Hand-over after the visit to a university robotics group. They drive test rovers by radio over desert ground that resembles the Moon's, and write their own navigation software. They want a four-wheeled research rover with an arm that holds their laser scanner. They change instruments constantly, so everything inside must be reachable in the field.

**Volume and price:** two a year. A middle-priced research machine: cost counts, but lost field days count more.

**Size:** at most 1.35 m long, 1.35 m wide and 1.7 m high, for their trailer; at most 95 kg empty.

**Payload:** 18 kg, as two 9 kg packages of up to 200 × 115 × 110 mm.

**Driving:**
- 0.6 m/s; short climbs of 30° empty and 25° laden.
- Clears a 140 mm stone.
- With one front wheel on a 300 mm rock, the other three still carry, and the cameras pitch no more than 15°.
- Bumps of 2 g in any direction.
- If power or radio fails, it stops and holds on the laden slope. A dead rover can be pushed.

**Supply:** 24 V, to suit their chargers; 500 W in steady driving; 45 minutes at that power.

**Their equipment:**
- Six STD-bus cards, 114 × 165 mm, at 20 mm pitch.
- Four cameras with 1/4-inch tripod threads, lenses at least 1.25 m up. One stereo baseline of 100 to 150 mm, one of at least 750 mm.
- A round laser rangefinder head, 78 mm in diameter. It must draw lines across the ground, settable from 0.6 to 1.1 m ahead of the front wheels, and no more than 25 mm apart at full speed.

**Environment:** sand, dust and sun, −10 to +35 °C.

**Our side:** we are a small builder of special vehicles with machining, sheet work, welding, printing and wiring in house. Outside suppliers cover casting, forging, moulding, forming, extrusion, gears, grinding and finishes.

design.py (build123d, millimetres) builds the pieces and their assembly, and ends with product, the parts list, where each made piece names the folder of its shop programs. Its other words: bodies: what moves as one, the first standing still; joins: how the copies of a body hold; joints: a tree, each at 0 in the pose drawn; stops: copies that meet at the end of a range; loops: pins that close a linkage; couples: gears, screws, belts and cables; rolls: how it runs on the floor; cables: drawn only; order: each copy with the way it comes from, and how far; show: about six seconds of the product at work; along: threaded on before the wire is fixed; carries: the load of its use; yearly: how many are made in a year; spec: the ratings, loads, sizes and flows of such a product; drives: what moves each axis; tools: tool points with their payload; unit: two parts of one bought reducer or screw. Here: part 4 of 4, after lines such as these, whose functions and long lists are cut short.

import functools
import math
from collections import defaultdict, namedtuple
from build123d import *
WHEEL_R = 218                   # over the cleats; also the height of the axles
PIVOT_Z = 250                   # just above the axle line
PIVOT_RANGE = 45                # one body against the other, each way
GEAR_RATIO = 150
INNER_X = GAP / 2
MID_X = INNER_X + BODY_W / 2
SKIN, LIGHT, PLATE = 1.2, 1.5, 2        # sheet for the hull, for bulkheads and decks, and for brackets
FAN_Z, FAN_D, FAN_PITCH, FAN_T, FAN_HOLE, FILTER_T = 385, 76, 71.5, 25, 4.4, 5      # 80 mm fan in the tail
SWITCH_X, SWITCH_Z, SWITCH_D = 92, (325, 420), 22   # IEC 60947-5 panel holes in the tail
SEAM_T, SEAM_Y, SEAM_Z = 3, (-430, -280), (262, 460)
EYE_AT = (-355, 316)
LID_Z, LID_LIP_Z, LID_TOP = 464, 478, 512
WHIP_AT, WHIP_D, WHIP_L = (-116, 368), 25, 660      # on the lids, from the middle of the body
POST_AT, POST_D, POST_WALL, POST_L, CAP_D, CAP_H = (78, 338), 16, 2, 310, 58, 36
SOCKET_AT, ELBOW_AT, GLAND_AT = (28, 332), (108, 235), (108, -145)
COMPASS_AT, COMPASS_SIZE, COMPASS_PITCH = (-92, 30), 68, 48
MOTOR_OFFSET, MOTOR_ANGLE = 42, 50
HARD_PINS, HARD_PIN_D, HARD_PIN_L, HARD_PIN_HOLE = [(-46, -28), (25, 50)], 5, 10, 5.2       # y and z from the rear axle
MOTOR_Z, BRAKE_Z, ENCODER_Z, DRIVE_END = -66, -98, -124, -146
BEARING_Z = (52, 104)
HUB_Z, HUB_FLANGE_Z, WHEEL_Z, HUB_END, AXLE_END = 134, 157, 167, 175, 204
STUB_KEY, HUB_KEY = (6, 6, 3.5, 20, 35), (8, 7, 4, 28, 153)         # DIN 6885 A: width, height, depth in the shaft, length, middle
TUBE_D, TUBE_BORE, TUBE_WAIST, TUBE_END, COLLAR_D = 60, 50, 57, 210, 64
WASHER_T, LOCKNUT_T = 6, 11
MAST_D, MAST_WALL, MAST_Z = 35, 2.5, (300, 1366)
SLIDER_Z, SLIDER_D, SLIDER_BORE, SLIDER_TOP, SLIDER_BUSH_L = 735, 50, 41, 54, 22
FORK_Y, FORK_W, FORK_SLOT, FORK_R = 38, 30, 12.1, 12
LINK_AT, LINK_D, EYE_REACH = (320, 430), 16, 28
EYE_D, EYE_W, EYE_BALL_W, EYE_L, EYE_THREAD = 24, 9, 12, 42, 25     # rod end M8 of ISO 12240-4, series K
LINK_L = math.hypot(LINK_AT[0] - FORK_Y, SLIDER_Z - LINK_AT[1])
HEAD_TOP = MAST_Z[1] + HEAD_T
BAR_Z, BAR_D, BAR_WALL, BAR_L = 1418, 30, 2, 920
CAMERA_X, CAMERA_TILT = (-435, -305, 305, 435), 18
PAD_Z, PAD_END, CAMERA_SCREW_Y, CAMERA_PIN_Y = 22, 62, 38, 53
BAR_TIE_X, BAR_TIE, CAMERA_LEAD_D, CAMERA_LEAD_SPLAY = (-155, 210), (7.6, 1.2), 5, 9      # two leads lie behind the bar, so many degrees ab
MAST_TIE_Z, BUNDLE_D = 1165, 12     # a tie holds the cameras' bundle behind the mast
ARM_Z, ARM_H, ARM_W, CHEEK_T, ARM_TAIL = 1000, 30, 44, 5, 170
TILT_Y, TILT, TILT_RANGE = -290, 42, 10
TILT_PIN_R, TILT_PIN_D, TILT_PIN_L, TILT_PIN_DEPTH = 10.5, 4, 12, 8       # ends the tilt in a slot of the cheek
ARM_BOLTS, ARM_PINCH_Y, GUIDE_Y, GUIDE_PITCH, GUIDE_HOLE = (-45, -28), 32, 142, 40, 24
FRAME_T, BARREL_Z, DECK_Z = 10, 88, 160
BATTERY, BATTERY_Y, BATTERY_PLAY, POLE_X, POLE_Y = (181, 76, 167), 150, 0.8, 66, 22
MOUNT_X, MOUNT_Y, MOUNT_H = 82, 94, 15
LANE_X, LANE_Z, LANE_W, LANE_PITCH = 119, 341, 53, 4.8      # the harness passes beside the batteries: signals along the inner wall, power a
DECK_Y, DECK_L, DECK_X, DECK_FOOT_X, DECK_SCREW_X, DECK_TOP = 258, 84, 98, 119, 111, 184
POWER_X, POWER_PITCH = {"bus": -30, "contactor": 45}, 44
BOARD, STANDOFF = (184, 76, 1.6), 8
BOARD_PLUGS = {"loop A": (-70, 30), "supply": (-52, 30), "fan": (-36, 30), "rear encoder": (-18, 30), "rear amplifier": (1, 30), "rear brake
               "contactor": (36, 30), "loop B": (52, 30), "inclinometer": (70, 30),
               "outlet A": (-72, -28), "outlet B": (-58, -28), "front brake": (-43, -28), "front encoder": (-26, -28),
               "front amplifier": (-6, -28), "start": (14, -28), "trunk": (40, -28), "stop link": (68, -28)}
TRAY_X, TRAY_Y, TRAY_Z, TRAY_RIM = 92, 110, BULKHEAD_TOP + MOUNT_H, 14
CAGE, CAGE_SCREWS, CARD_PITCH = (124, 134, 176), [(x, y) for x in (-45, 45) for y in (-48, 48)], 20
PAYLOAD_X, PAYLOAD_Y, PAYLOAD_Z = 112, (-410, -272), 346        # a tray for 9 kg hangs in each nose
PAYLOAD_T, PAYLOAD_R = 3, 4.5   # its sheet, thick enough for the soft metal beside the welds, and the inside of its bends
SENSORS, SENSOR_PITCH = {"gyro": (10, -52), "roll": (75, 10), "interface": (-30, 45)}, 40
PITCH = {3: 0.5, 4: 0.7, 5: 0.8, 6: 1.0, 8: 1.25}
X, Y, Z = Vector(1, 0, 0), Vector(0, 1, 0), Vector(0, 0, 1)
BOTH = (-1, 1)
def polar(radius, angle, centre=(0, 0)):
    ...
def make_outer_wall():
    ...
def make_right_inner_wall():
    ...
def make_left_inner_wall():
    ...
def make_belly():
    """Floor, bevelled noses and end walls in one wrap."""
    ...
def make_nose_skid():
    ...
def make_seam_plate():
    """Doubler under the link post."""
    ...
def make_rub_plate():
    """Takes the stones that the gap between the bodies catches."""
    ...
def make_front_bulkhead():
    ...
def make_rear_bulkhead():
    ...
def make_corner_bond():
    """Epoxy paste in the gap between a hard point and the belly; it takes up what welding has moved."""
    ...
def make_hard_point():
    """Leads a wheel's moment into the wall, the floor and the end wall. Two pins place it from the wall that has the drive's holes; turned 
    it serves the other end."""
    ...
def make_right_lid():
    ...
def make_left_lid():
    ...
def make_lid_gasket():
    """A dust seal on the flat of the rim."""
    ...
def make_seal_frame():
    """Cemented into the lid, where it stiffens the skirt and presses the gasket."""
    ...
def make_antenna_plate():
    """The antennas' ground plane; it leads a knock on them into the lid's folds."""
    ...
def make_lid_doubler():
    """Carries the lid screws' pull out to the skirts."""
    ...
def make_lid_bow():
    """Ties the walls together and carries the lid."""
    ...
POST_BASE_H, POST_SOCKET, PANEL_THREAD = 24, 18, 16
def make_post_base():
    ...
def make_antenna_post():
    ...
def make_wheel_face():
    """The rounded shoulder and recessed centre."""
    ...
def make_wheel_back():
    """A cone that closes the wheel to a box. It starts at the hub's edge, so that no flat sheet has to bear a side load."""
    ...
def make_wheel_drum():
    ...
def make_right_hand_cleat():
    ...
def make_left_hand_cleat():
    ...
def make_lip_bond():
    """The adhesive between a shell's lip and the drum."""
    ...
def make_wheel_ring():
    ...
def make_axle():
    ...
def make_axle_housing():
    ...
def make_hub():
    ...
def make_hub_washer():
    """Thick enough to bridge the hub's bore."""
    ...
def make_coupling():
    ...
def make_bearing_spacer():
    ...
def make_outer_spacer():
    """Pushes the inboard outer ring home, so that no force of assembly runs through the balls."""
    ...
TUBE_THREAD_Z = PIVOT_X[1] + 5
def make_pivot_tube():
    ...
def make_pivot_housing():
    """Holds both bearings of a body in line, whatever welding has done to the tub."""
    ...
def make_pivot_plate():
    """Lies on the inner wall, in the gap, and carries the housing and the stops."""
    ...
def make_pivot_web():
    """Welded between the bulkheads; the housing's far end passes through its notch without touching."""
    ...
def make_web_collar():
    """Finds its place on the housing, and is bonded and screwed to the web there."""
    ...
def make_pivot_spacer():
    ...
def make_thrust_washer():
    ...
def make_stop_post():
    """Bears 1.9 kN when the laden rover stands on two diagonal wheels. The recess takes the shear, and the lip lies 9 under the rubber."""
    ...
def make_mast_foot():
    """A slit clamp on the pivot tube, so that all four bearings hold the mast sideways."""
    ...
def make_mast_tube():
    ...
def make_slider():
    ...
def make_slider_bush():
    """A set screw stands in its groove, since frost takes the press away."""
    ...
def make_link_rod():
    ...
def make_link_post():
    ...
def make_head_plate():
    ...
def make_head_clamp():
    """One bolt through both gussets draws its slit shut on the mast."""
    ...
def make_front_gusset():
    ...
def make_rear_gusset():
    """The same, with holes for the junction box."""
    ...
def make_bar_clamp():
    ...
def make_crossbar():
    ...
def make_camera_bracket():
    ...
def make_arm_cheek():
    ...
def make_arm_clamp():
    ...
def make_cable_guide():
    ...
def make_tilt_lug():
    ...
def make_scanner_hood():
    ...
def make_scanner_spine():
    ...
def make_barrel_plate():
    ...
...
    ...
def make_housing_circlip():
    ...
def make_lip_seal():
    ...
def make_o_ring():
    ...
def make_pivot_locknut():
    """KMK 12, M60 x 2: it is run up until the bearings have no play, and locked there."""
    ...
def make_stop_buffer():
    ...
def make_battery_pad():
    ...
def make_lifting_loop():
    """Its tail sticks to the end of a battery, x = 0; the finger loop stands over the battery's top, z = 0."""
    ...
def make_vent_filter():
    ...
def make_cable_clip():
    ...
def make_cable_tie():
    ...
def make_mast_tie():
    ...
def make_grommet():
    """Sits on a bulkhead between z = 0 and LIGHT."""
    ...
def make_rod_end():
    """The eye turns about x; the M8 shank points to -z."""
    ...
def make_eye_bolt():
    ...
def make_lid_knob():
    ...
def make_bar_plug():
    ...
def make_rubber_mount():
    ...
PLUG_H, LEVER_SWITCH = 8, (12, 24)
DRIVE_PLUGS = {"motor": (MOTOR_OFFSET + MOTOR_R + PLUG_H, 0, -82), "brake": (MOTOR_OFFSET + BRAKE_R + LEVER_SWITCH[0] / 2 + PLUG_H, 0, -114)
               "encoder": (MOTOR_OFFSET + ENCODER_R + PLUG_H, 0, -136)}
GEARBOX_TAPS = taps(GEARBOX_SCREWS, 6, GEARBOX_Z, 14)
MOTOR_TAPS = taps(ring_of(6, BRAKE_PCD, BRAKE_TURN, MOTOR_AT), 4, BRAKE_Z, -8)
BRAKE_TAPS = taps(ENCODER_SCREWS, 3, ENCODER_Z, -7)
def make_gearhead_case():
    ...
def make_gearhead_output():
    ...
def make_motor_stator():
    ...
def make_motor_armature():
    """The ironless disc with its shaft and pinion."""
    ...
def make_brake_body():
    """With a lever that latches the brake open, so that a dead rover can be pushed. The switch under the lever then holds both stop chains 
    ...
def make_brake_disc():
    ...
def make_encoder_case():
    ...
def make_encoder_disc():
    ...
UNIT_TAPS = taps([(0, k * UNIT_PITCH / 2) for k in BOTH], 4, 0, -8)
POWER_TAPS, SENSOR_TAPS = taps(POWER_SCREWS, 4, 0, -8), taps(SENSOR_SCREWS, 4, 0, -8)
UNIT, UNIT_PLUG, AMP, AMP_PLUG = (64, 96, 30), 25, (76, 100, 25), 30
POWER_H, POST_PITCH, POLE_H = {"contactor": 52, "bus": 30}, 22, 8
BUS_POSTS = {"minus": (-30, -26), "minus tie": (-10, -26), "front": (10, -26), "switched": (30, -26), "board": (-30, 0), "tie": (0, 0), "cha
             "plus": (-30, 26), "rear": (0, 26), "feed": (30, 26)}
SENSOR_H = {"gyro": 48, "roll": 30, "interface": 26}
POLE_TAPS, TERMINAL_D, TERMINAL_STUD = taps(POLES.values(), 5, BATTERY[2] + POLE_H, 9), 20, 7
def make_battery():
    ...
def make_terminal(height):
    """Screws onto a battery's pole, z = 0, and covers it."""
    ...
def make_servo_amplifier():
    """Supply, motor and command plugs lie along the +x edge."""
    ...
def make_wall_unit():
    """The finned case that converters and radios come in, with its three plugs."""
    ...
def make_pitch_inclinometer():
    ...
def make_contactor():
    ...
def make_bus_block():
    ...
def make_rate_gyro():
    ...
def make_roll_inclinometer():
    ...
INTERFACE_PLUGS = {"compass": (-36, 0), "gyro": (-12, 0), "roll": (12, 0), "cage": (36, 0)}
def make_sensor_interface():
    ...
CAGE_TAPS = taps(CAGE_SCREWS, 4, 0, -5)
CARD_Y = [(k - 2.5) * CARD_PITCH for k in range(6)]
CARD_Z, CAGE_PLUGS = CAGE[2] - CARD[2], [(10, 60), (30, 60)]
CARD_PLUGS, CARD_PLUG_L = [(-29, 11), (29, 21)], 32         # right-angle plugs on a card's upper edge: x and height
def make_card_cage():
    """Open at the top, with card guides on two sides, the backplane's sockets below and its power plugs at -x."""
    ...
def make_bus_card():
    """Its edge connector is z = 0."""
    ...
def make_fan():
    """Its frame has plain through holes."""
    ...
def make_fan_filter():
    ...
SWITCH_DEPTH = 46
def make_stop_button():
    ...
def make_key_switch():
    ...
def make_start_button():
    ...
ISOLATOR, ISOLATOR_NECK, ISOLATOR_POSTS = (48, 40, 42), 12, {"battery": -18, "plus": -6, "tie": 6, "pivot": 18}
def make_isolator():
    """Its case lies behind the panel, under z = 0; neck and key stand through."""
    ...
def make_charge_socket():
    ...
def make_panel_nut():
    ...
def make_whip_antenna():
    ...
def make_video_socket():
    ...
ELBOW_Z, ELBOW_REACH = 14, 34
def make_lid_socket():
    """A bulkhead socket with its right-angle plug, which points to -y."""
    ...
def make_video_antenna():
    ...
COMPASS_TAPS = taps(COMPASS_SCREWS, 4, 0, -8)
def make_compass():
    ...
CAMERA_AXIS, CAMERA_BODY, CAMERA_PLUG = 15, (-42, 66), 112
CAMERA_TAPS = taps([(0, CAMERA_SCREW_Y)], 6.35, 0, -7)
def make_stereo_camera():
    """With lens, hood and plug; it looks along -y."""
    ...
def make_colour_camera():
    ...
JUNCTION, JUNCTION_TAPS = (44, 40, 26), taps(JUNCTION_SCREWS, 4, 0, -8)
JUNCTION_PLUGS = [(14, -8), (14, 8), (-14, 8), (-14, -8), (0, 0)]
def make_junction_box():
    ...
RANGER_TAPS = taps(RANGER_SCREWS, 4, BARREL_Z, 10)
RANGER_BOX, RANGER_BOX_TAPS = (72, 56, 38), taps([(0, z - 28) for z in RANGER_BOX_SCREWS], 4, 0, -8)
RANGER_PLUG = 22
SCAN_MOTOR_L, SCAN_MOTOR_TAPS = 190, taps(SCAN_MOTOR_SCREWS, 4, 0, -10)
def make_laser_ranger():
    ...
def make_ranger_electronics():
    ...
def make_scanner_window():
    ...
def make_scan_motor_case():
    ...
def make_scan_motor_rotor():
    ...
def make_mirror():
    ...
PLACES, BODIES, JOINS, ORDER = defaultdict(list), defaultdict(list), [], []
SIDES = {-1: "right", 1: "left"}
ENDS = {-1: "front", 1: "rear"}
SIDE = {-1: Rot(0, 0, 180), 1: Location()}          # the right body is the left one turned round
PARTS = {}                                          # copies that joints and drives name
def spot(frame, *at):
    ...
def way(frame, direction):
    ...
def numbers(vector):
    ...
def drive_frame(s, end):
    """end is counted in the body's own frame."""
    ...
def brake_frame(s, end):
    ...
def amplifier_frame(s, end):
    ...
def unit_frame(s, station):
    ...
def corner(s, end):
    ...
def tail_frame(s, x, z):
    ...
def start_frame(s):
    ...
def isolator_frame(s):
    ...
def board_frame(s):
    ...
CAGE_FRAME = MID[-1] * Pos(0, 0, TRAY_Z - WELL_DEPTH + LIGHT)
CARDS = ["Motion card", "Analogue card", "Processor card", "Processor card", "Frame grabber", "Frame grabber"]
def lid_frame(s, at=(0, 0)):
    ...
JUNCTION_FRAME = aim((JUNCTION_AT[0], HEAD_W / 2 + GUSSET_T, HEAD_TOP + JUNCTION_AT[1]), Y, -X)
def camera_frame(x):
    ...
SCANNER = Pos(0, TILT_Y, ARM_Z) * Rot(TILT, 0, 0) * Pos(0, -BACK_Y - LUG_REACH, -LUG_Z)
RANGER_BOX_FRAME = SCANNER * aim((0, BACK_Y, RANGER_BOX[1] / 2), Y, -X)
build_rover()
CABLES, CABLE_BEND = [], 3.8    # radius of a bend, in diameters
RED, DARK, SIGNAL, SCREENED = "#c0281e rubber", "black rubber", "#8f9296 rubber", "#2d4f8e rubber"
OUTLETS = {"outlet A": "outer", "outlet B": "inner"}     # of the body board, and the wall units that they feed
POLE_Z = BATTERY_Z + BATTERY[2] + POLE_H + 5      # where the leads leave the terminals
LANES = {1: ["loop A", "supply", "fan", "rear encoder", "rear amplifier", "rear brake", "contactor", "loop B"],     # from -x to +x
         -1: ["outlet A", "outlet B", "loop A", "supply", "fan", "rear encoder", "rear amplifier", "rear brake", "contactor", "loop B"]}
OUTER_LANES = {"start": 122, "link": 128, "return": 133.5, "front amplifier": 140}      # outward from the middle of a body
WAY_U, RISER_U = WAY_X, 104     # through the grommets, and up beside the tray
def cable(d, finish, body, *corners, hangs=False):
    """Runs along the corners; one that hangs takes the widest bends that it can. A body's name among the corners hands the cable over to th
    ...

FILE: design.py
def slack(d, finish, *held):
    """Lies straight where it is held (body, from, to), and hangs in a free loop from each of these places to the next."""
    CABLES.append({"d": d, "finish": finish, "through": [[body, numbers(at), numbers((b - a).normalized())] for body, a, b in held for at in (a, b)]})


def inside(s, x, y, z):
    """From the middle of body s."""
    return Vector(s * MID_X + x, y, z)


def outward(s, u, y, z):
    return inside(s, s * u, y, z)


def off(frame, at, reach, along=Z):
    """A plug's mouth, and the first corner of its lead."""
    return [spot(frame, *at), spot(frame, *at) + way(frame, along) * reach]


def riser(at, z):
    return [at, Vector(at.X, at.Y, z)]


def post(s, unit, at, z):
    return riser(inside(s, POWER_X[unit] + at[0], DECK_Y + at[1], DECK_TOP + POWER_H[unit] + POLE_H), z)

def bus(s, name, z):
    return post(s, "bus", BUS_POSTS[name], z)


def board(s, name, z):
    return riser(spot(board_frame(s), *BOARD_PLUGS[name], BOARD[2]), z)


def aft(s, name, y, z, ramp=30):
    """From the body board, through both clips beside the batteries, and up out of the lane to y and z."""
    x = -s * LANE_X + (LANES[s].index(name) - 4.5) * LANE_PITCH
    return [*board(s, name, 230), inside(s, x, -BATTERY_OUT - 20, LANE_Z), inside(s, x, y - ramp, LANE_Z), inside(s, x, y, z)]


def amplifier(s, end, level, reach):
    """level: -1 supply, 0 motor, 1 command."""
    return off(amplifier_frame(s, s * end), (AMP[0] / 2 + PLUG_H, s * end * level * AMP_PLUG, AMP[2] / 2), reach, X)[::-1]


def drive(s, end, name, reach):
    frame = drive_frame if name == "motor" else brake_frame
    return off(frame(s, s * end), DRIVE_PLUGS[name], reach, X)[::-1]


def wall_unit(s, station, level, reach):
    return off(unit_frame(s, station), (0, level * UNIT_PLUG, UNIT[2] + PLUG_H), reach)


def card(slot, plug, side, reach):
    """The lead leaves toward side, along x."""
    x, height = CARD_PLUGS[plug]
    return off(CAGE_FRAME, (x + side * CARD_PLUG_L / 2, CARD_Y[slot] + 5, CAGE[2] + height - 5), reach, side * X)[::-1]


def isolator(s, name, reach):
    """The battery's terminal lies nearest the inner wall."""
    return off(isolator_frame(s), (s * ISOLATOR_POSTS[name], 0, -ISOLATOR[2] - PLUG_H), reach, -Z)[::-1]


def wire_power(s):
    """The series link and the front battery's lead lie side by side in the outer clips, so that their fields cancel at the compass."""
    body, pole, edge = f"{SIDES[s]} body", BATTERY_Y + POLE_Y, POLE_X + TERMINAL_D / 2
    link, back, amp = (OUTER_LANES[name] for name in ("link", "return", "front amplifier"))
    cable(5, RED, body, outward(s, edge, -pole, POLE_Z), outward(s, link, -pole, LANE_Z), outward(s, link, pole, LANE_Z), outward(s, edge, pole, POLE_Z))
    turn = BATTERY_OUT + 16
    front = [outward(s, -POLE_X, -pole - TERMINAL_D / 2, POLE_Z), outward(s, -POLE_X, -turn, POLE_Z), outward(s, back, -turn, LANE_Z + 4), outward(s, back, -130, LANE_Z),
             outward(s, back, 130, LANE_Z), outward(s, back, turn - 6, LANE_Z + 4)]
    rear = outward(s, -POLE_X, pole + TERMINAL_D / 2, POLE_Z)
    down_to_bus = bus(s, "minus", 280)[::-1]
    if s > 0:
        plus, minus = [rear, outward(s, -POLE_X, 215, POLE_Z)], [*front, outward(s, -54, turn - 6, POLE_Z + 2), outward(s, -60, 222, 325), *down_to_bus]
    else:
        plus, minus = [*front, outward(s, -50, turn - 6, POLE_Z + 9), outward(s, -50, 240, 335)], [rear, outward(s, -POLE_X, 215, POLE_Z), outward(s, -POLE_X, 215, 282), *down_to_bus]
    cable(5, RED, body, *plus, outward(s, -100, 290, 305), *isolator(s, "battery", 40))
    cable(5, DARK, body, *minus)
    cable(5, RED, body, *isolator(s, "plus", 62)[::-1], *bus(s, "plus", 280)[::-1])
    cable(5, RED, body, *isolator(s, "tie", 50)[::-1], *bus(s, "tie", 312)[::-1])
    cable(5, RED, body, *bus(s, "feed", 268), *post(s, "contactor", (0, POST_PITCH), 268)[::-1])
    cable(5, RED, body, *post(s, "contactor", (0, -POST_PITCH), 268), *bus(s, "switched", 268)[::-1])
    cable(6, RED, body, *bus(s, "front", 304), outward(s, amp, 225, 304), outward(s, amp, 150, LANE_Z), outward(s, amp, -190, LANE_Z), *amplifier(s, -1, -1, 40))
    cable(6, RED, body, *bus(s, "rear", 290), outward(s, 100, 275, 290), *amplifier(s, 1, -1, 50))
    cable(5, RED, body, *aft(s, "supply", DECK_Y - 24, 358, 50), *bus(s, "board", 358)[::-1])


def wire_body(s):
    body, clear = f"{SIDES[s]} body", PAYLOAD_Y[1] + 22     # behind the payload tray
    motor, amp = drive(s, 1, "motor", 28), amplifier(s, 1, 0, 26)
    cable(5, DARK, body, *motor[::-1], Vector(motor[0].X, amp[0].Y, amp[0].Z), *amp)
    motor, amp = drive(s, -1, "motor", 20), amplifier(s, -1, 0, 74)
    cable(5, DARK, body, *motor[::-1], Vector(motor[0].X, amp[0].Y, 325), *amp)
    for name, z, reach in (("brake", *{-1: (215, 35), 1: (300, 60)}[s]), ("encoder", 250 if s > 0 else 215, 54)):
        cable(4, SIGNAL, body, *board(s, f"front {name}", z), *drive(s, -1, name, reach))
    amp = amplifier(s, -1, 1, 58)
    cable(4, SCREENED, body, *board(s, "front amplifier", 236), outward(s, 95, clear, 300), outward(s, 95, clear - 6, amp[0].Z), *amp)
    cable(4, SIGNAL, body, *aft(s, "rear brake", 296, 356, 28), *drive(s, 1, "brake", 45))
    cable(4, SIGNAL, body, *aft(s, "rear encoder", 338, 370, 28), *drive(s, 1, "encoder", 45))
    cable(4, SCREENED, body, *aft(s, "rear amplifier", 328, 388, 8), *amplifier(s, 1, 1, 40))
    cable(3, DARK, body, *aft(s, "contactor", DECK_Y + 26, 372, 8), *post(s, "contactor", (0, 0), 372)[::-1])
    cable(3, DARK, body, *aft(s, "fan", 346, FAN_Z, 10), *off(tail_frame(s, 0, FAN_Z), (0, 0, -SKIN - FAN_T - PLUG_H), 30, -Z)[::-1])
    for k, name in ((-1, "loop A"), (1, "loop B")):
        cable(4, DARK, body, *aft(s, name, 332 - 3 * k, SWITCH_Z[1] + 4 * k, 4), *off(tail_frame(s, k * SWITCH_X, SWITCH_Z[1]), (0, 0, -SWITCH_DEPTH), 40, -Z)[::-1])
    lane = OUTER_LANES["start"]
    cable(3, DARK, body, *board(s, "start", 222), outward(s, lane, -215, 290), outward(s, lane, -150, LANE_Z - 6), outward(s, lane, -115, LANE_Z), outward(s, lane, 115, LANE_Z),
          outward(s, lane, 165, LANE_Z - 8), outward(s, 105, 300, SWITCH_Z[0]), *off(start_frame(s), (0, 0, -SWITCH_DEPTH), 30, -Z)[::-1])
    sensor = wall_unit(s, "inclinometer", 0, 30)[::-1]
    if s < 0:
        cable(4, SIGNAL, body, *board(s, "inclinometer", 400), *sensor)
    else:
        cable(4, SIGNAL, body, *board(s, "inclinometer", 440), Vector(sensor[0].X, -90, 440), Vector(sensor[0].X, 110, 440), sensor[0] - Y * 40, *sensor)


def through_pivot(y, z, left_u, right_u):
    """From the left body to the right, at y and z from the axis; both ends lie loose beyond the tube, where they take up the twist."""
    return [outward(1, left_u, y, PIVOT_Z + z), "right body", outward(-1, right_u, y, PIVOT_Z + z)]


def wire_pivot():
    ends = {s: [*isolator(s, "pivot", 28)[::-1], outward(s, -40, 345, 250), outward(s, -10, 312, 196), outward(s, WAY_U, 296, 200), outward(s, WAY_U, 150, PIVOT_Z)] for s in BOTH}
    cable(6, RED, "left body", *ends[1], *through_pivot(13, 0, WAY_U, WAY_U), *ends[-1][::-1])
    ends = {s: [*bus(s, "minus tie", 254), inside(s, POWER_X["bus"] + BUS_POSTS["minus tie"][0], 200, 280), outward(s, WAY_U, 200, PIVOT_Z + 9)] for s in BOTH}
    cable(6, DARK, "left body", *ends[1], *through_pivot(12, 9, WAY_U, WAY_U), *ends[-1][::-1])
    ends = {s: [*board(s, "stop link", 222), outward(s, WAY_U - 6, -235, 215), outward(s, WAY_U - 6, -170, PIVOT_Z - 12)] for s in BOTH}
    cable(5, DARK, "left body", *ends[1], *through_pivot(3, -16, WAY_U - 6, WAY_U - 6), *ends[-1][::-1])
    trunks = {s: [*board(s, "trunk", 240), outward(s, WAY_U + 7, -255, 240), outward(s, WAY_U + 7, -170, PIVOT_Z - 7)] for s in BOTH}
    near, far = card(0, 0, -1, 59), card(0, 1, -1, 127)
    cable(7, SCREENED, "right body", *trunks[-1], outward(-1, WAY_U + 7, near[0].Y, PIVOT_Z - 7), *near)
    cable(7, SCREENED, "left body", *trunks[1], *through_pivot(-9, -9, WAY_U + 7, RISER_U + 10), *far)
    for k, (name, station) in enumerate(OUTLETS.items()):
        feed, out = wall_unit(1, station, -1, 24 + 16 * k), wall_unit(1, station, 1, 210 + 6 * k)
        start = board(1, name, 262)
        cable(4, RED, "left body", *start, Vector(start[1].X, PAYLOAD_Y[1] + 20, 300), Vector(start[1].X, PAYLOAD_Y[1] + 20 + 16 * k, 355), *feed[::-1])
        plug, z = off(CAGE_FRAME, (-CAGE[0] / 2 - PLUG_H, *CAGE_PLUGS[k]), 34, -X), 2 + 9 * k
        cable(5, RED, "left body", *out, outward(1, WAY_U - 8, out[1].Y, PIVOT_Z + z), *through_pivot(-12, z, WAY_U - 8, RISER_U - 8 * k), *plug[::-1])
    cable(5, SIGNAL, "left body", *interface("cage", 420), outward(1, RISER_U, 2, 420), *through_pivot(2, 14, RISER_U, RISER_U + 8), *card(1, 0, -1, 59))


def interface(name, z):
    return riser(inside(1, *(a + b for a, b in zip(SENSORS["interface"], INTERFACE_PLUGS[name])), TRAY_Z + LIGHT + SENSOR_H["interface"] + PLUG_H), z)


def under_lid(s, at, z):
    return riser(inside(s, *at, LID_TOP - PANEL_THREAD), z)


def wire_instruments():
    """Each lead from a lid lies in a service loop, long enough to lay the lid on the wheels beside its body and unplug it there."""
    for name, z in (("gyro", 428), ("roll", 408)):
        cable(3, SIGNAL, "left body", *riser(inside(1, *SENSORS[name], TRAY_Z + LIGHT + SENSOR_H[name] + PLUG_H), z), *interface(name, z)[::-1])
    cable(3, SIGNAL, "left body", *under_lid(1, COMPASS_AT, 470), inside(1, -92, -70, 470), inside(1, 60, -70, 462), inside(1, 60, 45, 455), *interface("compass", 450)[::-1])
    body = "right body"
    cable(5, DARK, body, *bus(-1, "charge", 390), *off(tail_frame(-1, SWITCH_X, SWITCH_Z[1]), (0, 6, -SWITCH_DEPTH), 50, -Z)[::-1])
    for k, (name, station) in enumerate(OUTLETS.items()):
        plug = wall_unit(-1, station, 0, 34)
        cable(4, RED, body, *aft(-1, name, plug[1].Y - 36, plug[1].Z, 4), *plug[::-1])
    cable(5, SIGNAL, body, *wall_unit(-1, "outer", -1, 50), inside(-1, 62, 190, 400), inside(-1, 62, 130, 470), inside(-1, 100, 95, 480), *card(3, 1, 1, 55))
    cable(5, SIGNAL, body, *wall_unit(-1, "inner", -1, 24), inside(-1, 85, 80, 440), *card(4, 1, 1, 35))
    cable(5, DARK, body, *wall_unit(-1, "outer", 1, 205), inside(-1, -94, 300, 440), inside(-1, 50, 300, 445), inside(-1, 50, 368, 452), *under_lid(-1, WHIP_AT, 455)[::-1])
    cable(5, DARK, body, *wall_unit(-1, "inner", 1, 190), inside(-1, -80, 215, 436), inside(-1, 78, 215, 445), *under_lid(-1, POST_AT, 440)[:0:-1],
          inside(-1, *POST_AT, LID_TOP + POST_BASE_H - POST_SOCKET + POST_L + 10))
    cable(4, DARK, body, *under_lid(-1, SOCKET_AT, 470), inside(-1, 28, 255, 470), inside(-1, -60, 330, 470), inside(-1, -102, 330, 470), inside(-1, -102, 110, 487), *card(5, 0, -1, 50))
    cable(7, DARK, body, *under_lid(-1, ELBOW_AT, 462), inside(-1, -102, 235, 462), inside(-1, -102, 100, 468), *card(4, 0, -1, 66))
    cable(6, DARK, body, *under_lid(-1, GLAND_AT, 466), inside(-1, -60, -200, 466), inside(-1, -60, -110, 466), inside(-1, 100, -100, 470), *card(2, 1, 1, 55))


def junction(k, reach):
    return off(JUNCTION_FRAME, (*JUNCTION_PLUGS[k], JUNCTION[2] + PLUG_H), reach)[::-1]


def ranger_box(k, reach):
    return off(RANGER_BOX_FRAME, (k * RANGER_PLUG, 0, RANGER_BOX[2] + PLUG_H), reach)


def wire_mast():
    for k, x in enumerate(CAMERA_X):
        side, outer = math.copysign(1, x), k in (0, 3)
        y, z = polar((BAR_D + CAMERA_LEAD_D) / 2 + 0.1, CAMERA_LEAD_SPLAY * (-1 if outer else 1), (0, BAR_Z))
        past_bracket = [(x - side * 75, 30, z), (side * 285, 30, z)] * outer
        cable(CAMERA_LEAD_D, DARK, "mast", *off(camera_frame(x), (0, CAMERA_PLUG, PAD_Z + CAMERA_AXIS), 24, Y), (x - side * 35, 120, BAR_Z + 25), *past_bracket,
              (side * 245, y, z), (side * 125, y, z), (side * 95, 60, z - 35 - 12 * outer), *junction(k, 38))
    cable(4, DARK, "mast", (0, 28, HEAD_TOP + 11), (0, 110, HEAD_TOP + 11), *junction(4, 56), hangs=True)
    slack(BUNDLE_D, DARK, ("mast", *off(JUNCTION_FRAME, (0, -JUNCTION[1] / 2 - PLUG_H, 13), 20, -Y)),
          ("mast", *riser(Vector(0, (MAST_D + BUNDLE_D) / 2 + 0.1, MAST_TIE_Z + 5), MAST_TIE_Z - 5)), ("mast", *riser(Vector(0, GUIDE_Y, ARM_Z + ARM_H / 2), ARM_Z - ARM_H)),
          ("right body", *off(lid_frame(-1, ELBOW_AT), (0, -ELBOW_REACH, ELBOW_Z), 140, -Y)[::-1]))
    cable(5, DARK, "scanner", *off(SCANNER, (0, 0, DECK_Z + FRAME_T + SCAN_MOTOR_L), 40), spot(SCANNER, -20, 75, 395), spot(SCANNER, -48, 120, 250),
          spot(SCANNER, -66, 124, 40), *ranger_box(1, 24)[::-1], hangs=True)
    cable(4, DARK, "scanner", *off(SCANNER, (RANGER_PLUG, 0, 0), 18, -Z), spot(SCANNER, RANGER_PLUG, 118, -18), *ranger_box(-1, 20)[::-1])
    # The scanner's lead hangs free between its plugs; the place by the mast only shapes its loop
    slack(8, DARK, ("scanner", *ranger_box(0, 5)), ("mast", Vector(-34, -42, 925), Vector(-34, -39, 910)),
          ("right body", *off(lid_frame(-1, GLAND_AT), (0, ELBOW_REACH, ELBOW_Z), 45, Y)[::-1]))
    for s in BOTH:      # lanyards that keep a link on its body when its post is unscrewed
        x = INNER_X - SEAM_T - 19
        corners = [(x, -LINK_AT[0] - 8, LINK_AT[1] - 5), (x, EYE_AT[0] - 12, LINK_AT[1] - 40), (x, EYE_AT[0] - 4, EYE_AT[1] + 45), (x, EYE_AT[0], EYE_AT[1] + 13)]
        cable(3, DARK, f"{SIDES[s]} body", *(spot(SIDE[s], *at) for at in corners), hangs=True)


for s in BOTH:
    wire_power(s)
    wire_body(s)
wire_pivot()
wire_instruments()
wire_mast()


def copies(piece, shape):
    return [place * shape for place in PLACES[piece]]


if __name__ == "__main__":
    assembly = Compound(children=[
        *copies("Pivot tube", make_pivot_tube()),  # Pivot tube
        *copies("Belly", make_belly()),  # Belly
        *copies("Right inner wall", make_right_inner_wall()),  # Right inner wall
        *copies("Left inner wall", make_left_inner_wall()),  # Left inner wall
        *copies("Outer wall", make_outer_wall()),  # Outer wall
        *copies("Front bulkhead", make_front_bulkhead()),  # Front bulkhead
        *copies("Rear bulkhead", make_rear_bulkhead()),  # Rear bulkhead
        *copies("Hard point", make_hard_point()),  # Hard point
        *copies("Nose skid", make_nose_skid()),  # Nose skid
        *copies("Seam plate", make_seam_plate()),  # Seam plate
        *copies("Rub plate", make_rub_plate()),  # Rub plate
        *copies("Pivot web", make_pivot_web()),  # Pivot web
        *copies("Pivot housing", make_pivot_housing()),  # Pivot housing
        *copies("Pivot plate", make_pivot_plate()),  # Pivot plate
        *copies("Web collar", make_web_collar()),  # Web collar
        *copies("Stop post", make_stop_post()),  # Stop post
        *copies("Axle", make_axle()),  # Axle
        *copies("Axle housing", make_axle_housing()),  # Axle housing
        *copies("Bearing spacer", make_bearing_spacer()),  # Bearing spacer
        *copies("Outer spacer", make_outer_spacer()),  # Outer spacer
        *copies("Coupling", make_coupling()),  # Coupling
        *copies("Hub", make_hub()),  # Hub
        *copies("Hub washer", make_hub_washer()),  # Hub washer
        *copies("Board deck", make_board_deck()),  # Board deck
        *copies("Body board", make_body_board()),  # Body board
        *copies("Power deck", make_power_deck()),  # Power deck
        *copies("Mast foot", make_mast_foot()),  # Mast foot
        *copies("Mast tube", make_mast_tube()),  # Mast tube
        *copies("Slider", make_slider()),  # Slider
        *copies("Slider bush", make_slider_bush()),  # Slider bush
        *copies("Rear link rod", make_link_rod()),  # Rear link rod
        *copies("Link post", make_link_post()),  # Link post
        *copies("Front link rod", make_link_rod()),  # Front link rod
        *copies("Arm cheek", make_arm_cheek()),  # Arm cheek
        *copies("Arm clamp", make_arm_clamp()),  # Arm clamp
        *copies("Cable guide", make_cable_guide()),  # Cable guide
        *copies("Head plate", make_head_plate()),  # Head plate
        *copies("Head clamp", make_head_clamp()),  # Head clamp
        *copies("Bar clamp", make_bar_clamp()),  # Bar clamp
        *copies("Rear gusset", make_rear_gusset()),  # Rear gusset
        *copies("Front gusset", make_front_gusset()),  # Front gusset
        *copies("Pivot spacer", make_pivot_spacer()),  # Pivot spacer
        *copies("Thrust washer", make_thrust_washer()),  # Thrust washer
        *copies("Battery tray", make_battery_tray()),  # Battery tray
        *copies("Battery strap", make_battery_strap()),  # Battery strap
        *copies("Cage tray", make_cage_tray()),  # Cage tray
        *copies("Payload tray", make_payload_tray()),  # Payload tray
        *copies("Payload end", make_payload_end()),  # Payload end
        *copies("Wheel drum", make_wheel_drum()),  # Wheel drum
        *copies("Wheel back", make_wheel_back()),  # Wheel back
        *copies("Wheel face", make_wheel_face()),  # Wheel face
        *copies("Right-hand cleat", make_right_hand_cleat()),  # Right-hand cleat
        *copies("Wheel ring", make_wheel_ring()),  # Wheel ring
        *copies("Left-hand cleat", make_left_hand_cleat()),  # Left-hand cleat
        *copies("Lid bow", make_lid_bow()),  # Lid bow
        *copies("Lid gasket", make_lid_gasket()),  # Lid gasket
        *copies("Right lid", make_right_lid()),  # Right lid
        *copies("Seal frame", make_seal_frame()),  # Seal frame
        *copies("Lid doubler", make_lid_doubler()),  # Lid doubler
        *copies("Antenna plate", make_antenna_plate()),  # Antenna plate
        *copies("Post base", make_post_base()),  # Post base
        *copies("Antenna post", make_antenna_post()),  # Antenna post
        *copies("Sensor tray", make_sensor_tray()),  # Sensor tray
        *copies("Left lid", make_left_lid()),  # Left lid
        *copies("Crossbar", make_crossbar()),  # Crossbar
        *copies("Camera bracket", make_camera_bracket()),  # Camera bracket
        *copies("Mirror holder", make_mirror_holder()),  # Mirror holder
        *copies("Beam baffle", make_beam_baffle()),  # Beam baffle
        *copies("Balance weight", make_balance_weight()),  # Balance weight
        *copies("Motor plate", make_motor_plate()),  # Motor plate
        *copies("Barrel plate", make_barrel_plate()),  # Barrel plate
        *copies("Scanner spine", make_scanner_spine()),  # Scanner spine
        *copies("Tilt lug", make_tilt_lug()),  # Tilt lug
        *copies("Scanner hood", make_scanner_hood()),  # Scanner hood
        *copies("Hood rim", make_hood_rim()),  # Hood rim
        *copies("Strap standoff", make_strap_standoff()),  # Strap standoff
        *copies("Grommet", make_grommet()),  # Grommet
        *copies("Cable clip", make_cable_clip()),  # Cable clip
        *copies("Cable tie", make_cable_tie()),  # Cable tie
        *copies("Mast tie", make_mast_tie()),  # Mast tie
        *copies("Rivet", make_rivet()),  # Rivet
        *copies("Vent filter", make_vent_filter()),  # Vent filter
        *copies("Eye bolt", make_eye_bolt()),  # Eye bolt
        *copies("Stop buffer", make_stop_buffer()),  # Stop buffer
        *copies("Axle bearing inner", make_axle_bearing_inner()),  # Axle bearing inner
        *copies("Axle bearing outer", make_axle_bearing_outer()),  # Axle bearing outer
        *copies("Axle circlip", make_axle_circlip()),  # Axle circlip
        *copies("Housing circlip", make_housing_circlip()),  # Housing circlip
        *copies("Coupling key", make_key(STUB_KEY)),  # Coupling key
        *copies("Hub key", make_key(HUB_KEY)),  # Hub key
        *copies("Lip bond", make_lip_bond()),  # Lip bond
        *copies("Corner bond", make_corner_bond()),  # Corner bond
        *copies("Lip seal", make_lip_seal()),  # Lip seal
        *copies("O-ring", make_o_ring()),  # O-ring
        *copies("Gearhead case", make_gearhead_case()),  # Gearhead case
        *copies("Gearhead output", make_gearhead_output()),  # Gearhead output
        *copies("Motor stator", make_motor_stator()),  # Motor stator
        *copies("Motor armature", make_motor_armature()),  # Motor armature
        *copies("Brake body", make_brake_body()),  # Brake body
        *copies("Brake disc", make_brake_disc()),  # Brake disc
        *copies("Encoder case", make_encoder_case()),  # Encoder case
        *copies("Encoder disc", make_encoder_disc()),  # Encoder disc
        *copies("Servo amplifier", make_servo_amplifier()),  # Servo amplifier
        *copies("Fan", make_fan()),  # Fan
        *copies("Fan filter", make_fan_filter()),  # Fan filter
        *copies("Stop button", make_stop_button()),  # Stop button
        *copies("Start button", make_start_button()),  # Start button
        *copies("Isolator", make_isolator()),  # Isolator
        *copies("Panel nut", make_panel_nut()),  # Panel nut
        *copies("Charge socket", make_charge_socket()),  # Charge socket
        *copies("Standoff", make_standoff()),  # Standoff
        *copies("Contactor", make_contactor()),  # Contactor
        *copies("Bus block", make_bus_block()),  # Bus block
        *copies("Radio modem", make_wall_unit()),  # Radio modem
        *copies("Video transmitter", make_wall_unit()),  # Video transmitter
        *copies("Pitch inclinometer", make_pitch_inclinometer()),  # Pitch inclinometer
        *copies("Pivot bearing outer", make_pivot_bearing_outer()),  # Pivot bearing outer
        *copies("Pivot bearing inner", make_pivot_bearing_inner()),  # Pivot bearing inner
        *copies("Key switch", make_key_switch()),  # Key switch
        *copies("Converter 5 V", make_wall_unit()),  # Converter 5 V
        *copies("Converter 12 V", make_wall_unit()),  # Converter 12 V
        *copies("Rod end", make_rod_end()),  # Rod end
        *copies("Colour camera", make_colour_camera()),  # Colour camera
        *copies("Junction box", make_junction_box()),  # Junction box
        *copies("Pivot locknut", make_pivot_locknut()),  # Pivot locknut
        *copies("Stud", make_pin(5, 12)),  # Stud
        *copies("Battery pad", make_battery_pad()),  # Battery pad
        *copies("Battery", make_battery()),  # Battery
        *copies("Lifting loop", make_lifting_loop()),  # Lifting loop
        *copies("Terminal fuse", make_terminal(24)),  # Terminal fuse
        *copies("Terminal cover", make_terminal(12)),  # Terminal cover
        *copies("Card cage", make_card_cage()),  # Card cage
        *copies("Motion card", make_bus_card()),  # Motion card
        *copies("Analogue card", make_bus_card()),  # Analogue card
        *copies("Processor card", make_bus_card()),  # Processor card
        *copies("Frame grabber", make_bus_card()),  # Frame grabber
        *copies("Rubber mount", make_rubber_mount()),  # Rubber mount
        *copies("Whip antenna", make_whip_antenna()),  # Whip antenna
        *copies("Video socket", make_video_socket()),  # Video socket
        *copies("Camera socket", make_lid_socket()),  # Camera socket
        *copies("Scanner socket", make_lid_socket()),  # Scanner socket
        *copies("Video antenna", make_video_antenna()),  # Video antenna
        *copies("Lid knob", make_lid_knob()),  # Lid knob
        *copies("Lid washer", make_large_washer()),  # Lid washer
        *copies("Collar washer", make_large_washer()),  # Collar washer
        *copies("Rate gyro", make_rate_gyro()),  # Rate gyro
        *copies("Roll inclinometer", make_roll_inclinometer()),  # Roll inclinometer
        *copies("Sensor interface", make_sensor_interface()),  # Sensor interface
        *copies("Compass", make_compass()),  # Compass
        *copies("Dowel pin 3x10", make_pin(3, 10)),  # Dowel pin 3x10
        *copies("Stereo camera", make_stereo_camera()),  # Stereo camera
        *copies("Camera screw", make_camera_screw()),  # Camera screw
        *copies("Bar plug", make_bar_plug()),  # Bar plug
        *copies("Mirror", make_mirror()),  # Mirror
        *copies("Scan motor case", make_scan_motor_case()),  # Scan motor case
        *copies("Scan motor rotor", make_scan_motor_rotor()),  # Scan motor rotor
        *copies("Laser ranger", make_laser_ranger()),  # Laser ranger
        *copies("Scanner window", make_scanner_window()),  # Scanner window
        *copies("Ranger electronics", make_ranger_electronics()),  # Ranger electronics
        *copies("Dowel pin 4x12", make_pin(TILT_PIN_D, TILT_PIN_L)),  # Dowel pin 4x12
        *copies("Dowel pin 5x10", make_pin(HARD_PIN_D, HARD_PIN_L)),  # Dowel pin 5x10
        *copies("Button screw M3x6", make_button_screw(3, 6)),  # Button screw M3x6
        *copies("Button screw M3x10", make_button_screw(3, 10)),  # Button screw M3x10
        *copies("Button screw M4x6", make_button_screw(4, 6)),  # Button screw M4x6
        *copies("Button screw M4x8", make_button_screw(4, 8)),  # Button screw M4x8
        *copies("Button screw M4x10", make_button_screw(4, 10)),  # Button screw M4x10
        *copies("Button screw M4x20", make_button_screw(4, 20)),  # Button screw M4x20
        *copies("Button screw M4x40", make_button_screw(4, 40)),  # Button screw M4x40
        *copies("Button screw M5x12", make_button_screw(5, 12)),  # Button screw M5x12
        *copies("Button screw M5x16", make_button_screw(5, 16)),  # Button screw M5x16
        *copies("Button screw M6x20", make_button_screw(6, 20)),  # Button screw M6x20
        *copies("Cap screw M3x25", make_cap_screw(3, 25)),  # Cap screw M3x25
        *copies("Cap screw M4x30", make_cap_screw(4, 30)),  # Cap screw M4x30
        *copies("Cap screw M5x12", make_cap_screw(5, 12)),  # Cap screw M5x12
        *copies("Cap screw M5x20", make_cap_screw(5, 20)),  # Cap screw M5x20
        *copies("Cap screw M5x25", make_cap_screw(5, 25)),  # Cap screw M5x25
        *copies("Cap screw M5x40", make_cap_screw(5, 40)),  # Cap screw M5x40
        *copies("Cap screw M6x16", make_cap_screw(6, 16)),  # Cap screw M6x16
        *copies("Cap screw M6x25", make_cap_screw(6, 25)),  # Cap screw M6x25
        *copies("Cap screw M6x40", make_cap_screw(6, 40)),  # Cap screw M6x40
        *copies("Cap screw M6x55", make_cap_screw(6, 55)),  # Cap screw M6x55
        *copies("Cap screw M6x60", make_cap_screw(6, 60)),  # Cap screw M6x60
        *copies("Cap screw M6x65", make_cap_screw(6, 65)),  # Cap screw M6x65
        *copies("Cap screw M8x30", make_cap_screw(8, 30)),  # Cap screw M8x30
        *copies("Cap screw M8x70", make_cap_screw(8, 70)),  # Cap screw M8x70
        *copies("Clinch nut M4", make_clinch_nut(4)),  # Clinch nut M4
        *copies("Clinch nut M5", make_clinch_nut(5)),  # Clinch nut M5
        *copies("Lock nut M4", make_lock_nut(4)),  # Lock nut M4
        *copies("Lock nut M5", make_lock_nut(5)),  # Lock nut M5
        *copies("Lock nut M6", make_lock_nut(6)),  # Lock nut M6
        *copies("Lock nut M8", make_lock_nut(8)),  # Lock nut M8
        *copies("Lock nut M16", make_lock_nut(16)),  # Lock nut M16
        *copies("Set screw M4x5", make_set_screw(4, 5)),  # Set screw M4x5
        *copies("Set screw M5x6", make_set_screw(5, 6)),  # Set screw M5x6
        *copies("Shoulder screw 8x12", make_shoulder_screw(12)),  # Shoulder screw 8x12
        *copies("Shoulder screw 8x30", make_shoulder_screw(30)),  # Shoulder screw 8x30
        *copies("Tapping screw 2.9x6.5", make_tapping_screw()),  # Tapping screw 2.9x6.5
        *copies("Thin nut M8", make_thin_nut(8)),  # Thin nut M8
        *copies("Thin nut M16", make_thin_nut(16)),  # Thin nut M16
        *copies("Washer M6", make_washer(6)),  # Washer M6
        *copies("Washer M8", make_washer(8)),  # Washer M8
    ])


# ======================================================================== The product

SHEET, BAR = "aluminium 5052-H32", "aluminium 6061-T6"
WHITE, BLACK, GREY, BRIGHT = "white paint", "black paint", "#8f9296 paint", "aluminium"


def threads_of(holes):
    return [{"male": False, "d": h.d, "pitch": PITCH.get(h.d, 1.27), "from": numbers(h.at), "to": numbers(Vector(h.at) + h.along * h.depth)}
            for h in holes if h.kind in ("tapped", "blind")]


def thread(male, d, pitch, z0, z1):
    return [{"male": male, "d": d, "pitch": pitch, "from": [0, 0, z0], "to": [0, 0, z1]}]


def made(name, material, finish, folder=None, **more):
    return {name: {"folder": folder or name.lower().replace(" ", "_").replace("-", "_"), "material": material, "finish": finish, **more}}


def bought(name, what, finish=None, grams=None, threads=None, **more):
    given = {"finish": finish, "grams": grams, "threads": threads, **more}
    return {name: {"bought": what} | {key: value for key, value in given.items() if value is not None}}


GEARMOTOR = "disc-armature DC motor 24 V 80 W 4000 rpm with 150:1 spur gearbox, 22.7 Nm"
BRAKE = "spring-applied brake 24 V 7 W 0.5 Nm with latching hand release and lever switch, two break contacts"
ENCODER = "incremental encoder 500 lines 5 V"
SCAN_MOTOR = "DC servo motor 12 V 15 W with encoder"
LID_NECK, PANEL_NECK = thread(True, 16, 1.5, 0, -PANEL_THREAD), thread(True, SWITCH_D, 1.5, 0, -PANEL_THREAD)
STANDARD = {"Cap screw": "ISO4762", "Button screw": "ISO7380", "Set screw": "ISO4026", "Lock nut": "ISO10511", "Washer": "ISO7089", "Clinch nut": "CLINCH",
            "Dowel pin": "ISO2338", "Tapping screw": "TAPPING"}

PIECES = {name: entry for piece in [
    *(made(name, SHEET, WHITE) for name in ("Belly", "Right inner wall", "Left inner wall", "Outer wall", "Front bulkhead", "Rear bulkhead", "Pivot web", "Nose skid", "Wheel ring")),
    *(made(name, SHEET, GREY) for name in ("Seam plate", "Front gusset", "Rear gusset", "Scanner hood", "Scanner spine")),
    *(made(name, SHEET, BRIGHT) for name in (
        "Lid bow", "Wheel drum", "Arm cheek", "Battery tray", "Battery strap", "Power deck", "Board deck", "Cage tray", "Sensor tray", "Payload tray", "Payload end",
        "Web collar", "Antenna plate", "Lid doubler")),
    made("Rub plate", SHEET, "dark grey paint"), made("Wheel face", SHEET, WHITE), made("Wheel back", SHEET, BLACK),
    made("Right lid", "ASA", "white plastic"), made("Left lid", "ASA", "white plastic"), made("Seal frame", "ASA", "white plastic"), made("Lid gasket", "foam", "black rubber"),
    made("Right-hand cleat", "PA12", "black plastic"), made("Left-hand cleat", "PA12", "black plastic"), made("Beam baffle", "PA12", BLACK),
    made("Axle", "alloy steel 42CrMo4", "blackened steel"), made("Coupling", "aluminium 7075-T6", BRIGHT),
    *(made(name, "steel C45", "blackened steel") for name in ("Hub washer", "Thrust washer", "Balance weight")),
    *(made(name, BAR, BRIGHT) for name in (
        "Hard point", "Hub", "Bearing spacer", "Outer spacer", "Pivot tube", "Pivot housing", "Pivot plate", "Pivot spacer", "Stop post", "Mast foot", "Head plate", "Head clamp",
        "Bar clamp", "Crossbar", "Arm clamp", "Cable guide", "Tilt lug", "Barrel plate", "Motor plate", "Hood rim", "Mirror holder", "Antenna post")),
    *(made(name, BAR, "black anodised") for name in ("Axle housing", "Slider", "Link post", "Camera bracket", "Post base")),
    made("Mast tube", BAR, "#77797c anodised"), made("Front link rod", BAR, BRIGHT, "link_rod"), made("Rear link rod", BAR, "dark grey anodised", "link_rod"),
    made("Slider bush", "acetal (POM)", "black plastic"), made("Body board", "FR4", "green plastic"),

    *(bought(name, f"{norm} {name.split()[-1]}", "blackened steel" if kind == "Cap screw" else None) for name in PLACES for kind, norm in STANDARD.items() if name.startswith(kind)),
    bought("Lock nut M16", "ISO10511 M16x1.5"), bought("Lid washer", "large washer ISO 7093 M5", "zinc steel", 1.5), bought("Strap standoff", "STANDOFF M4x6"),
    bought("Collar washer", "washer ISO 7093, 5.3 x 15 x 1.2", "zinc steel", 1.5), bought("Cable clip", "self-adhesive flat cable clip 53", "white plastic", 4, material="PA6"),
    *(bought(name, "cable tie 7.6 x 200", "black plastic", 2, material="PA6", flexible=True) for name in ("Cable tie", "Mast tie")),
    bought("Vent filter", "open-cell air filter mat 84 x 78 x 4, water-repellent, with adhesive border", "black rubber", 2, material="foam"),
    bought("Battery pad", "self-adhesive foam pad 30 x 68 x 7", "black rubber", 2, material="foam"),
    bought("Thin nut M8", "ISO4035 M8"), bought("Thin nut M16", "ISO4035 M16x1.5"), bought("Rivet", "RIVET 4x2.4", WHITE, material="aluminium"),
    bought("Standoff", "STANDOFF M3x8"), bought("Stud", "STUD M5x12"), bought("O-ring", "ORING 50x2.5", material="rubber NBR"),
    bought("Axle bearing inner", "BEARING 6005"), bought("Axle bearing outer", "BEARING 6005"),
    bought("Pivot bearing inner", "sealed ball bearing 61812, 60 x 78 x 10", "steel", 45), bought("Pivot bearing outer", "sealed ball bearing 61812, 60 x 78 x 10", "steel", 60),
    bought("Axle circlip", "circlip DIN 471 25 x 1.2", "blackened steel", 2, material="spring steel", flexible=True),
    bought("Housing circlip", "circlip DIN 472 47 x 1.75", "blackened steel", 6, material="spring steel", flexible=True),
    bought("Coupling key", "parallel key DIN 6885 A 6 x 6 x 20", "steel", 5), bought("Hub key", "parallel key DIN 6885 A 8 x 7 x 28", "steel", 11),
    bought("Lip bond", "two-part structural polyurethane resin, 14 ml", "black plastic", 16, material="resin"),
    bought("Corner bond", "two-part filled epoxy resin paste, 4 ml", "dark grey plastic", 6, material="resin"),
    bought("Lip seal", "shaft seal DIN 3760 30 x 47 x 7", "black rubber", 12, material="rubber NBR"),
    bought("Pivot locknut", "locknut KMK 12 with locking screw, M60 x 2", "steel", 160, thread(False, TUBE_D, 2, 0, LOCKNUT_T)),
    bought("Stop buffer", "rubber bush 23.5 x 44 x 21, 90 Shore A", "black rubber", 27, material="rubber NR"), bought("Grommet", "grommet for a 44 hole in 1.5 mm sheet", "black rubber", 4, material="rubber EPDM"),
    bought("Rod end", "rod end ISO 12240-4 K, male M8, bore 8", "zinc steel", 34, thread(True, 8, 1.25, EYE_THREAD - EYE_L, -EYE_L)),
    *(bought(f"Shoulder screw 8x{n}", f"shoulder screw ISO 7379 8 x {n}, M6", "blackened steel", 8 + n // 2, thread(True, 6, 1, -n, -n - 11)) for n in (12, 30)),
    bought("Camera screw", "socket cap screw 1/4-20 x 1/2", "blackened steel", 5, thread(True, 6.35, 1.27, 0, -12.7)),
    bought("Eye bolt", "eye bolt M6 x 14", "dark grey paint", 25, thread(True, 6, 1, 0, -14), material="stainless steel 304"),
    bought("Lid knob", "knurled knob 44 with M5 x 10 stud", "white plastic", 20, thread(True, 5, 0.8, 0, -10)),
    bought("Bar plug", "finned end plug for 30 x 2 tube", "black plastic", 5, material="HDPE"),
    bought("Rubber mount", "anti-vibration mount 15 x 15, M4", "black rubber", 8, thread(True, 4, 0.7, 0, -6) + thread(False, 4, 0.7, MOUNT_H, MOUNT_H - 6)),

    bought("Gearhead case", GEARMOTOR, BRIGHT, 800, threads_of(GEARBOX_TAPS)), bought("Gearhead output", GEARMOTOR, "steel", 350),
    bought("Motor stator", GEARMOTOR, BLACK, 800, threads_of(MOTOR_TAPS)), bought("Motor armature", GEARMOTOR, "copper", 110),
    bought("Brake body", BRAKE, "zinc steel", 255, threads_of(BRAKE_TAPS)), bought("Brake disc", BRAKE, "blackened steel", 20),
    bought("Encoder case", ENCODER, "black plastic", 35), bought("Encoder disc", ENCODER, BRIGHT, 5),
    bought("Battery", "sealed lead-acid battery 12 V 22 Ah", "dark grey plastic", 6500, threads_of(POLE_TAPS)),
    bought("Lifting loop", "self-adhesive lifting loop of 25 mm webbing", "#c0281e plastic", 5, material="PA6"),
    bought("Terminal fuse", "covered battery terminal M5 with 30 A fuse", "#c0281e plastic", 25, thread(True, 5, 0.8, 0, -TERMINAL_STUD)),
    bought("Terminal cover", "covered battery terminal M5", "black plastic", 10, thread(True, 5, 0.8, 0, -TERMINAL_STUD)),
    bought("Servo amplifier", "PWM servo amplifier 20 to 80 V, 6 A continuous, 12 A peak, with enable input and ready contact", BLACK, 250, threads_of(UNIT_TAPS)),
    bought("Converter 5 V", "DC-DC converter 24 V to 5 V 8 A, fused", BRIGHT, 200, threads_of(UNIT_TAPS)),
    bought("Converter 12 V", "DC-DC converter 24 V to 12 V 4 A, fused", BRIGHT, 200, threads_of(UNIT_TAPS)),
    bought("Radio modem", "radio modem 24 V 4 W", "#c9c3a8 paint", 230, threads_of(UNIT_TAPS)),
    bought("Video transmitter", "microwave video transmitter 24 V 8 W", "#2d4f8e paint", 230, threads_of(UNIT_TAPS)),
    bought("Pitch inclinometer", "inclinometer 60 degrees, 12 V", "black plastic", 60, threads_of(UNIT_TAPS)),
    bought("Roll inclinometer", "inclinometer 45 degrees, 12 V", "black plastic", 50, threads_of(SENSOR_TAPS)),
    bought("Rate gyro", "turn-rate gyro 12 V", BRIGHT, 150, threads_of(SENSOR_TAPS)),
    bought("Sensor interface", "serial analogue input module 12 V", "#2d4f8e plastic", 120, threads_of(SENSOR_TAPS)),
    bought("Compass", "flux-gate compass 12 V", "#9a9ca0 plastic", 180, threads_of(COMPASS_TAPS)),
    bought("Isolator", "battery isolator switch 22 mm, two poles, 24 V 40 A", "#c0281e plastic", 90, thread(True, SWITCH_D, 1.5, 0, ISOLATOR_NECK)),
    bought("Contactor", "DC contactor 50 A, coil 24 V 4 W", "dark grey plastic", 220, threads_of(POWER_TAPS)),
    bought("Bus block", "covered distribution block 60 A with three bars and six blade fuses", "#c0281e plastic", 120, threads_of(POWER_TAPS)),
    bought("Card cage", "STD bus card cage, six slots, with backplane", BRIGHT, 650, threads_of(CAGE_TAPS)),
    bought("Motion card", "STD bus motion card 5 V, four axes, with opto-coupled inputs and outputs", "#1d6b3a plastic", 130),
    *(bought(name, f"STD bus {name.lower()} 5 V", "#1d6b3a plastic", 130) for name in dict.fromkeys(CARDS[1:])),
    bought("Fan", "fan 80 x 25, 24 V 2 W", "black plastic", 80), bought("Fan filter", "guard with filter mat for an 80 mm fan", "black plastic", 20),
    bought("Stop button", "emergency stop switch 22 mm, latching, two break contacts, 24 V 3 A", "#c0281e plastic", 55, PANEL_NECK),
    bought("Start button", "push switch 22 mm, 24 V 3 A", "#2d4f8e plastic", 30, PANEL_NECK),
    bought("Key switch", "key switch 22 mm, three poles, 24 V 3 A", "chrome", 60, PANEL_NECK), bought("Charge socket", "charging socket 22 mm, 10 A, with two inhibit contacts", "black plastic", 30, PANEL_NECK),
    bought("Panel nut", "panel nut M22 x 1.5", "black plastic", 3, thread(False, SWITCH_D, 1.5, 0, 6)),
    bought("Whip antenna", "glass-fibre rod antenna 900 MHz", "white plastic", 220, LID_NECK), bought("Video antenna", "omnidirectional microwave antenna", "white plastic", 50),
    bought("Video socket", "coaxial bulkhead socket with cap", "chrome", 30, LID_NECK), bought("Scanner socket", "bulkhead socket and right-angle plug, 12 poles", "black plastic", 30, LID_NECK),
    bought("Camera socket", "bulkhead socket and right-angle plug, 19 poles", "black plastic", 40, LID_NECK),
    bought("Stereo camera", "monochrome CCD camera 12 V 2 W with 8 mm lens", BLACK, 230, threads_of(CAMERA_TAPS)),
    bought("Colour camera", "colour CCD camera 12 V 2 W with lens", BLACK, 60), bought("Junction box", "camera junction box with sockets", "white plastic", 60, threads_of(JUNCTION_TAPS)),
    bought("Laser ranger", "coaxial infrared laser rangefinder head 5 V 2 W", BRIGHT, 450, threads_of(RANGER_TAPS)),
    bought("Ranger electronics", "rangefinder interface with mirror motor driver 12 V 2 A", BLACK, 160, threads_of(RANGER_BOX_TAPS)),
    bought("Scanner window", "infrared filter tube 80 x 3", "black plastic", 55, material="acrylic"),
    bought("Scan motor case", SCAN_MOTOR, BLACK, 420, threads_of(SCAN_MOTOR_TAPS)), bought("Scan motor rotor", SCAN_MOTOR, "steel", 150),
    bought("Mirror", "elliptical front-surface mirror 38 x 52 x 2", "chrome", 8, material="glass"),
] for name, entry in piece.items()}

PIECES["Axle"]["threads"] = thread(True, 16, 1.5, HUB_END + 2, AXLE_END)
PIECES["Pivot tube"]["threads"] = thread(True, TUBE_D, 2, TUBE_THREAD_Z, TUBE_END) + thread(True, TUBE_D, 2, -TUBE_THREAD_Z, -TUBE_END)
PIECES["Post base"]["threads"] = thread(True, 16, 1.5, -2.5, -PANEL_THREAD)


def slider_height(angle):
    """Above the floor, when each body has turned by angle toward the mast."""
    reach, lean = math.hypot(LINK_AT[0], LINK_AT[1] - PIVOT_Z), math.atan2(LINK_AT[0], LINK_AT[1] - PIVOT_Z) - math.radians(angle)
    return PIVOT_Z + reach * math.cos(lean) + math.sqrt(LINK_L ** 2 - (reach * math.sin(lean) - FORK_Y) ** 2)


def hinge(name, on, moves, at, axis=X, **more):
    return {"name": name, "type": "hinge", "on": on, "moves": moves, "at": numbers(at), "axis": numbers(axis), **more}


CORNERS = [(s, end, corner(s, end)) for s in BOTH for end in BOTH]
WHEEL_SPEED = round(math.degrees(600 / WHEEL_R))        # 0.6 m/s

product = {
    "name": "Twin-body lunar rover",
    "yearly": 2,
    "pieces": PIECES,
    "bodies": dict(BODIES),
    "joins": JOINS,
    "joints": [
        hinge("body pivot", "right body", "left body", (0, 0, PIVOT_Z), range=[-PIVOT_RANGE, PIVOT_RANGE], holds_by="load"),      # the ground sets it
        hinge("mast pitch", "right body", "mast", (0, 0, PIVOT_Z), range=[-PIVOT_RANGE / 2, PIVOT_RANGE / 2]),
        {"name": "slider", "type": "slide", "on": "mast", "moves": "slider", "at": [0, 0, SLIDER_Z], "axis": [0, 0, 1],
         "range": [round(slider_height(k * PIVOT_RANGE / 2) - SLIDER_Z, 1) for k in BOTH]},
        *(hinge(f"{SIDES[s]} link", "slider", f"{SIDES[s]} link", (0, -s * FORK_Y, SLIDER_Z)) for s in BOTH),
        hinge("scanner tilt", "mast", "scanner", (0, TILT_Y, ARM_Z), range=[-TILT_RANGE, TILT_RANGE], holds_by=["Arm cheek-1", "Tilt lug-1"]),
        hinge("mirror", "scanner", "mirror", spot(SCANNER, 0, 0, DECK_Z), way(SCANNER, Z)),
        *(hinge(f"{name} wheel", f"{SIDES[s]} body", f"{name} wheel", spot(drive_frame(s, end), 0, 0, BEARING_Z[0])) for s, end, name in CORNERS),
        *(hinge(f"{name} armature", f"{SIDES[s]} body", f"{name} armature", spot(drive_frame(s, end), MOTOR_OFFSET, 0, MOTOR_Z)) for s, end, name in CORNERS)],
    "loops": [{"between": [f"{SIDES[s]} link", f"{SIDES[s]} body"], "at": [0, -s * LINK_AT[0], LINK_AT[1]], "axis": [1, 0, 0]} for s in BOTH],
    "stops": [{"joint": "body pivot", "at": k * PIVOT_RANGE, "between": [PARTS[f"left {ENDS[k]} stop"], "Mast foot-1"]} for k in BOTH]
             + [{"joint": "scanner tilt", "at": k * TILT_RANGE, "between": ["Dowel pin 4x12-1", "Arm cheek-2"]} for k in BOTH],
    "couples": [{"follows": f"{name} armature", "drive": f"{name} wheel", "ratio": -GEAR_RATIO, "between": [PARTS[name][3], PARTS[name][1]], "unit": True} for _, _, name in CORNERS],
    "rolls": {"along": [0, -1, 0], "wheels": [[f"{name} wheel", *PARTS[f"{name} tread"]] for _, _, name in CORNERS]},
    # At their rating four wheels give 416 N, the weight's pull on 28 degrees empty and 23 laden. On steeper climbs and in skid turns a wheel needs up to 37 Nm, which
    # is a short duty under the peak. The brakes hold 1,380 N
    "drives": [*({"joint": f"{name} wheel", "by": PARTS[name][2:], "rated": 22.7, "peak": 45, "speed": WHEEL_SPEED, "brake": True} for _, _, name in CORNERS),
               {"joint": "mirror", "by": ["Scan motor case-1", "Scan motor rotor-1"], "rated": 0.05, "peak": 0.15, "speed": 14400}],
    # Half of the 18 kg payload rides in each body's tray
    "tools": [{"on": f"Payload tray-{k}", "at": [s * MID_X, PAYLOAD_MID, PAYLOAD_Z + PAYLOAD_T], "payload_kg": 9} for k, s in enumerate(BOTH, 1)],
    "carries": [{"on": ["Payload tray-1", "Payload tray-2"], "newtons": 177}],
    "cables": CABLES,
    "order": ORDER,
    "show": [{"move": {"roll": 700, "mirror": 720}, "seconds": 2, "steady": True},
             {"move": {"body pivot": -25, "mirror": 1080}, "seconds": 1}, {"move": {"body pivot": 25, "mirror": 1620}, "seconds": 1.5},
             {"move": {"body pivot": 0, "scanner tilt": -8, "mirror": 1980}, "seconds": 1}, {"move": {"roll": 0, "scanner tilt": 0, "mirror": 2520}, "seconds": 1.5}],
    "spec": {"grams": 89000, "size": [1220, 1182, None], "volts": 24, "watts": 500},
}
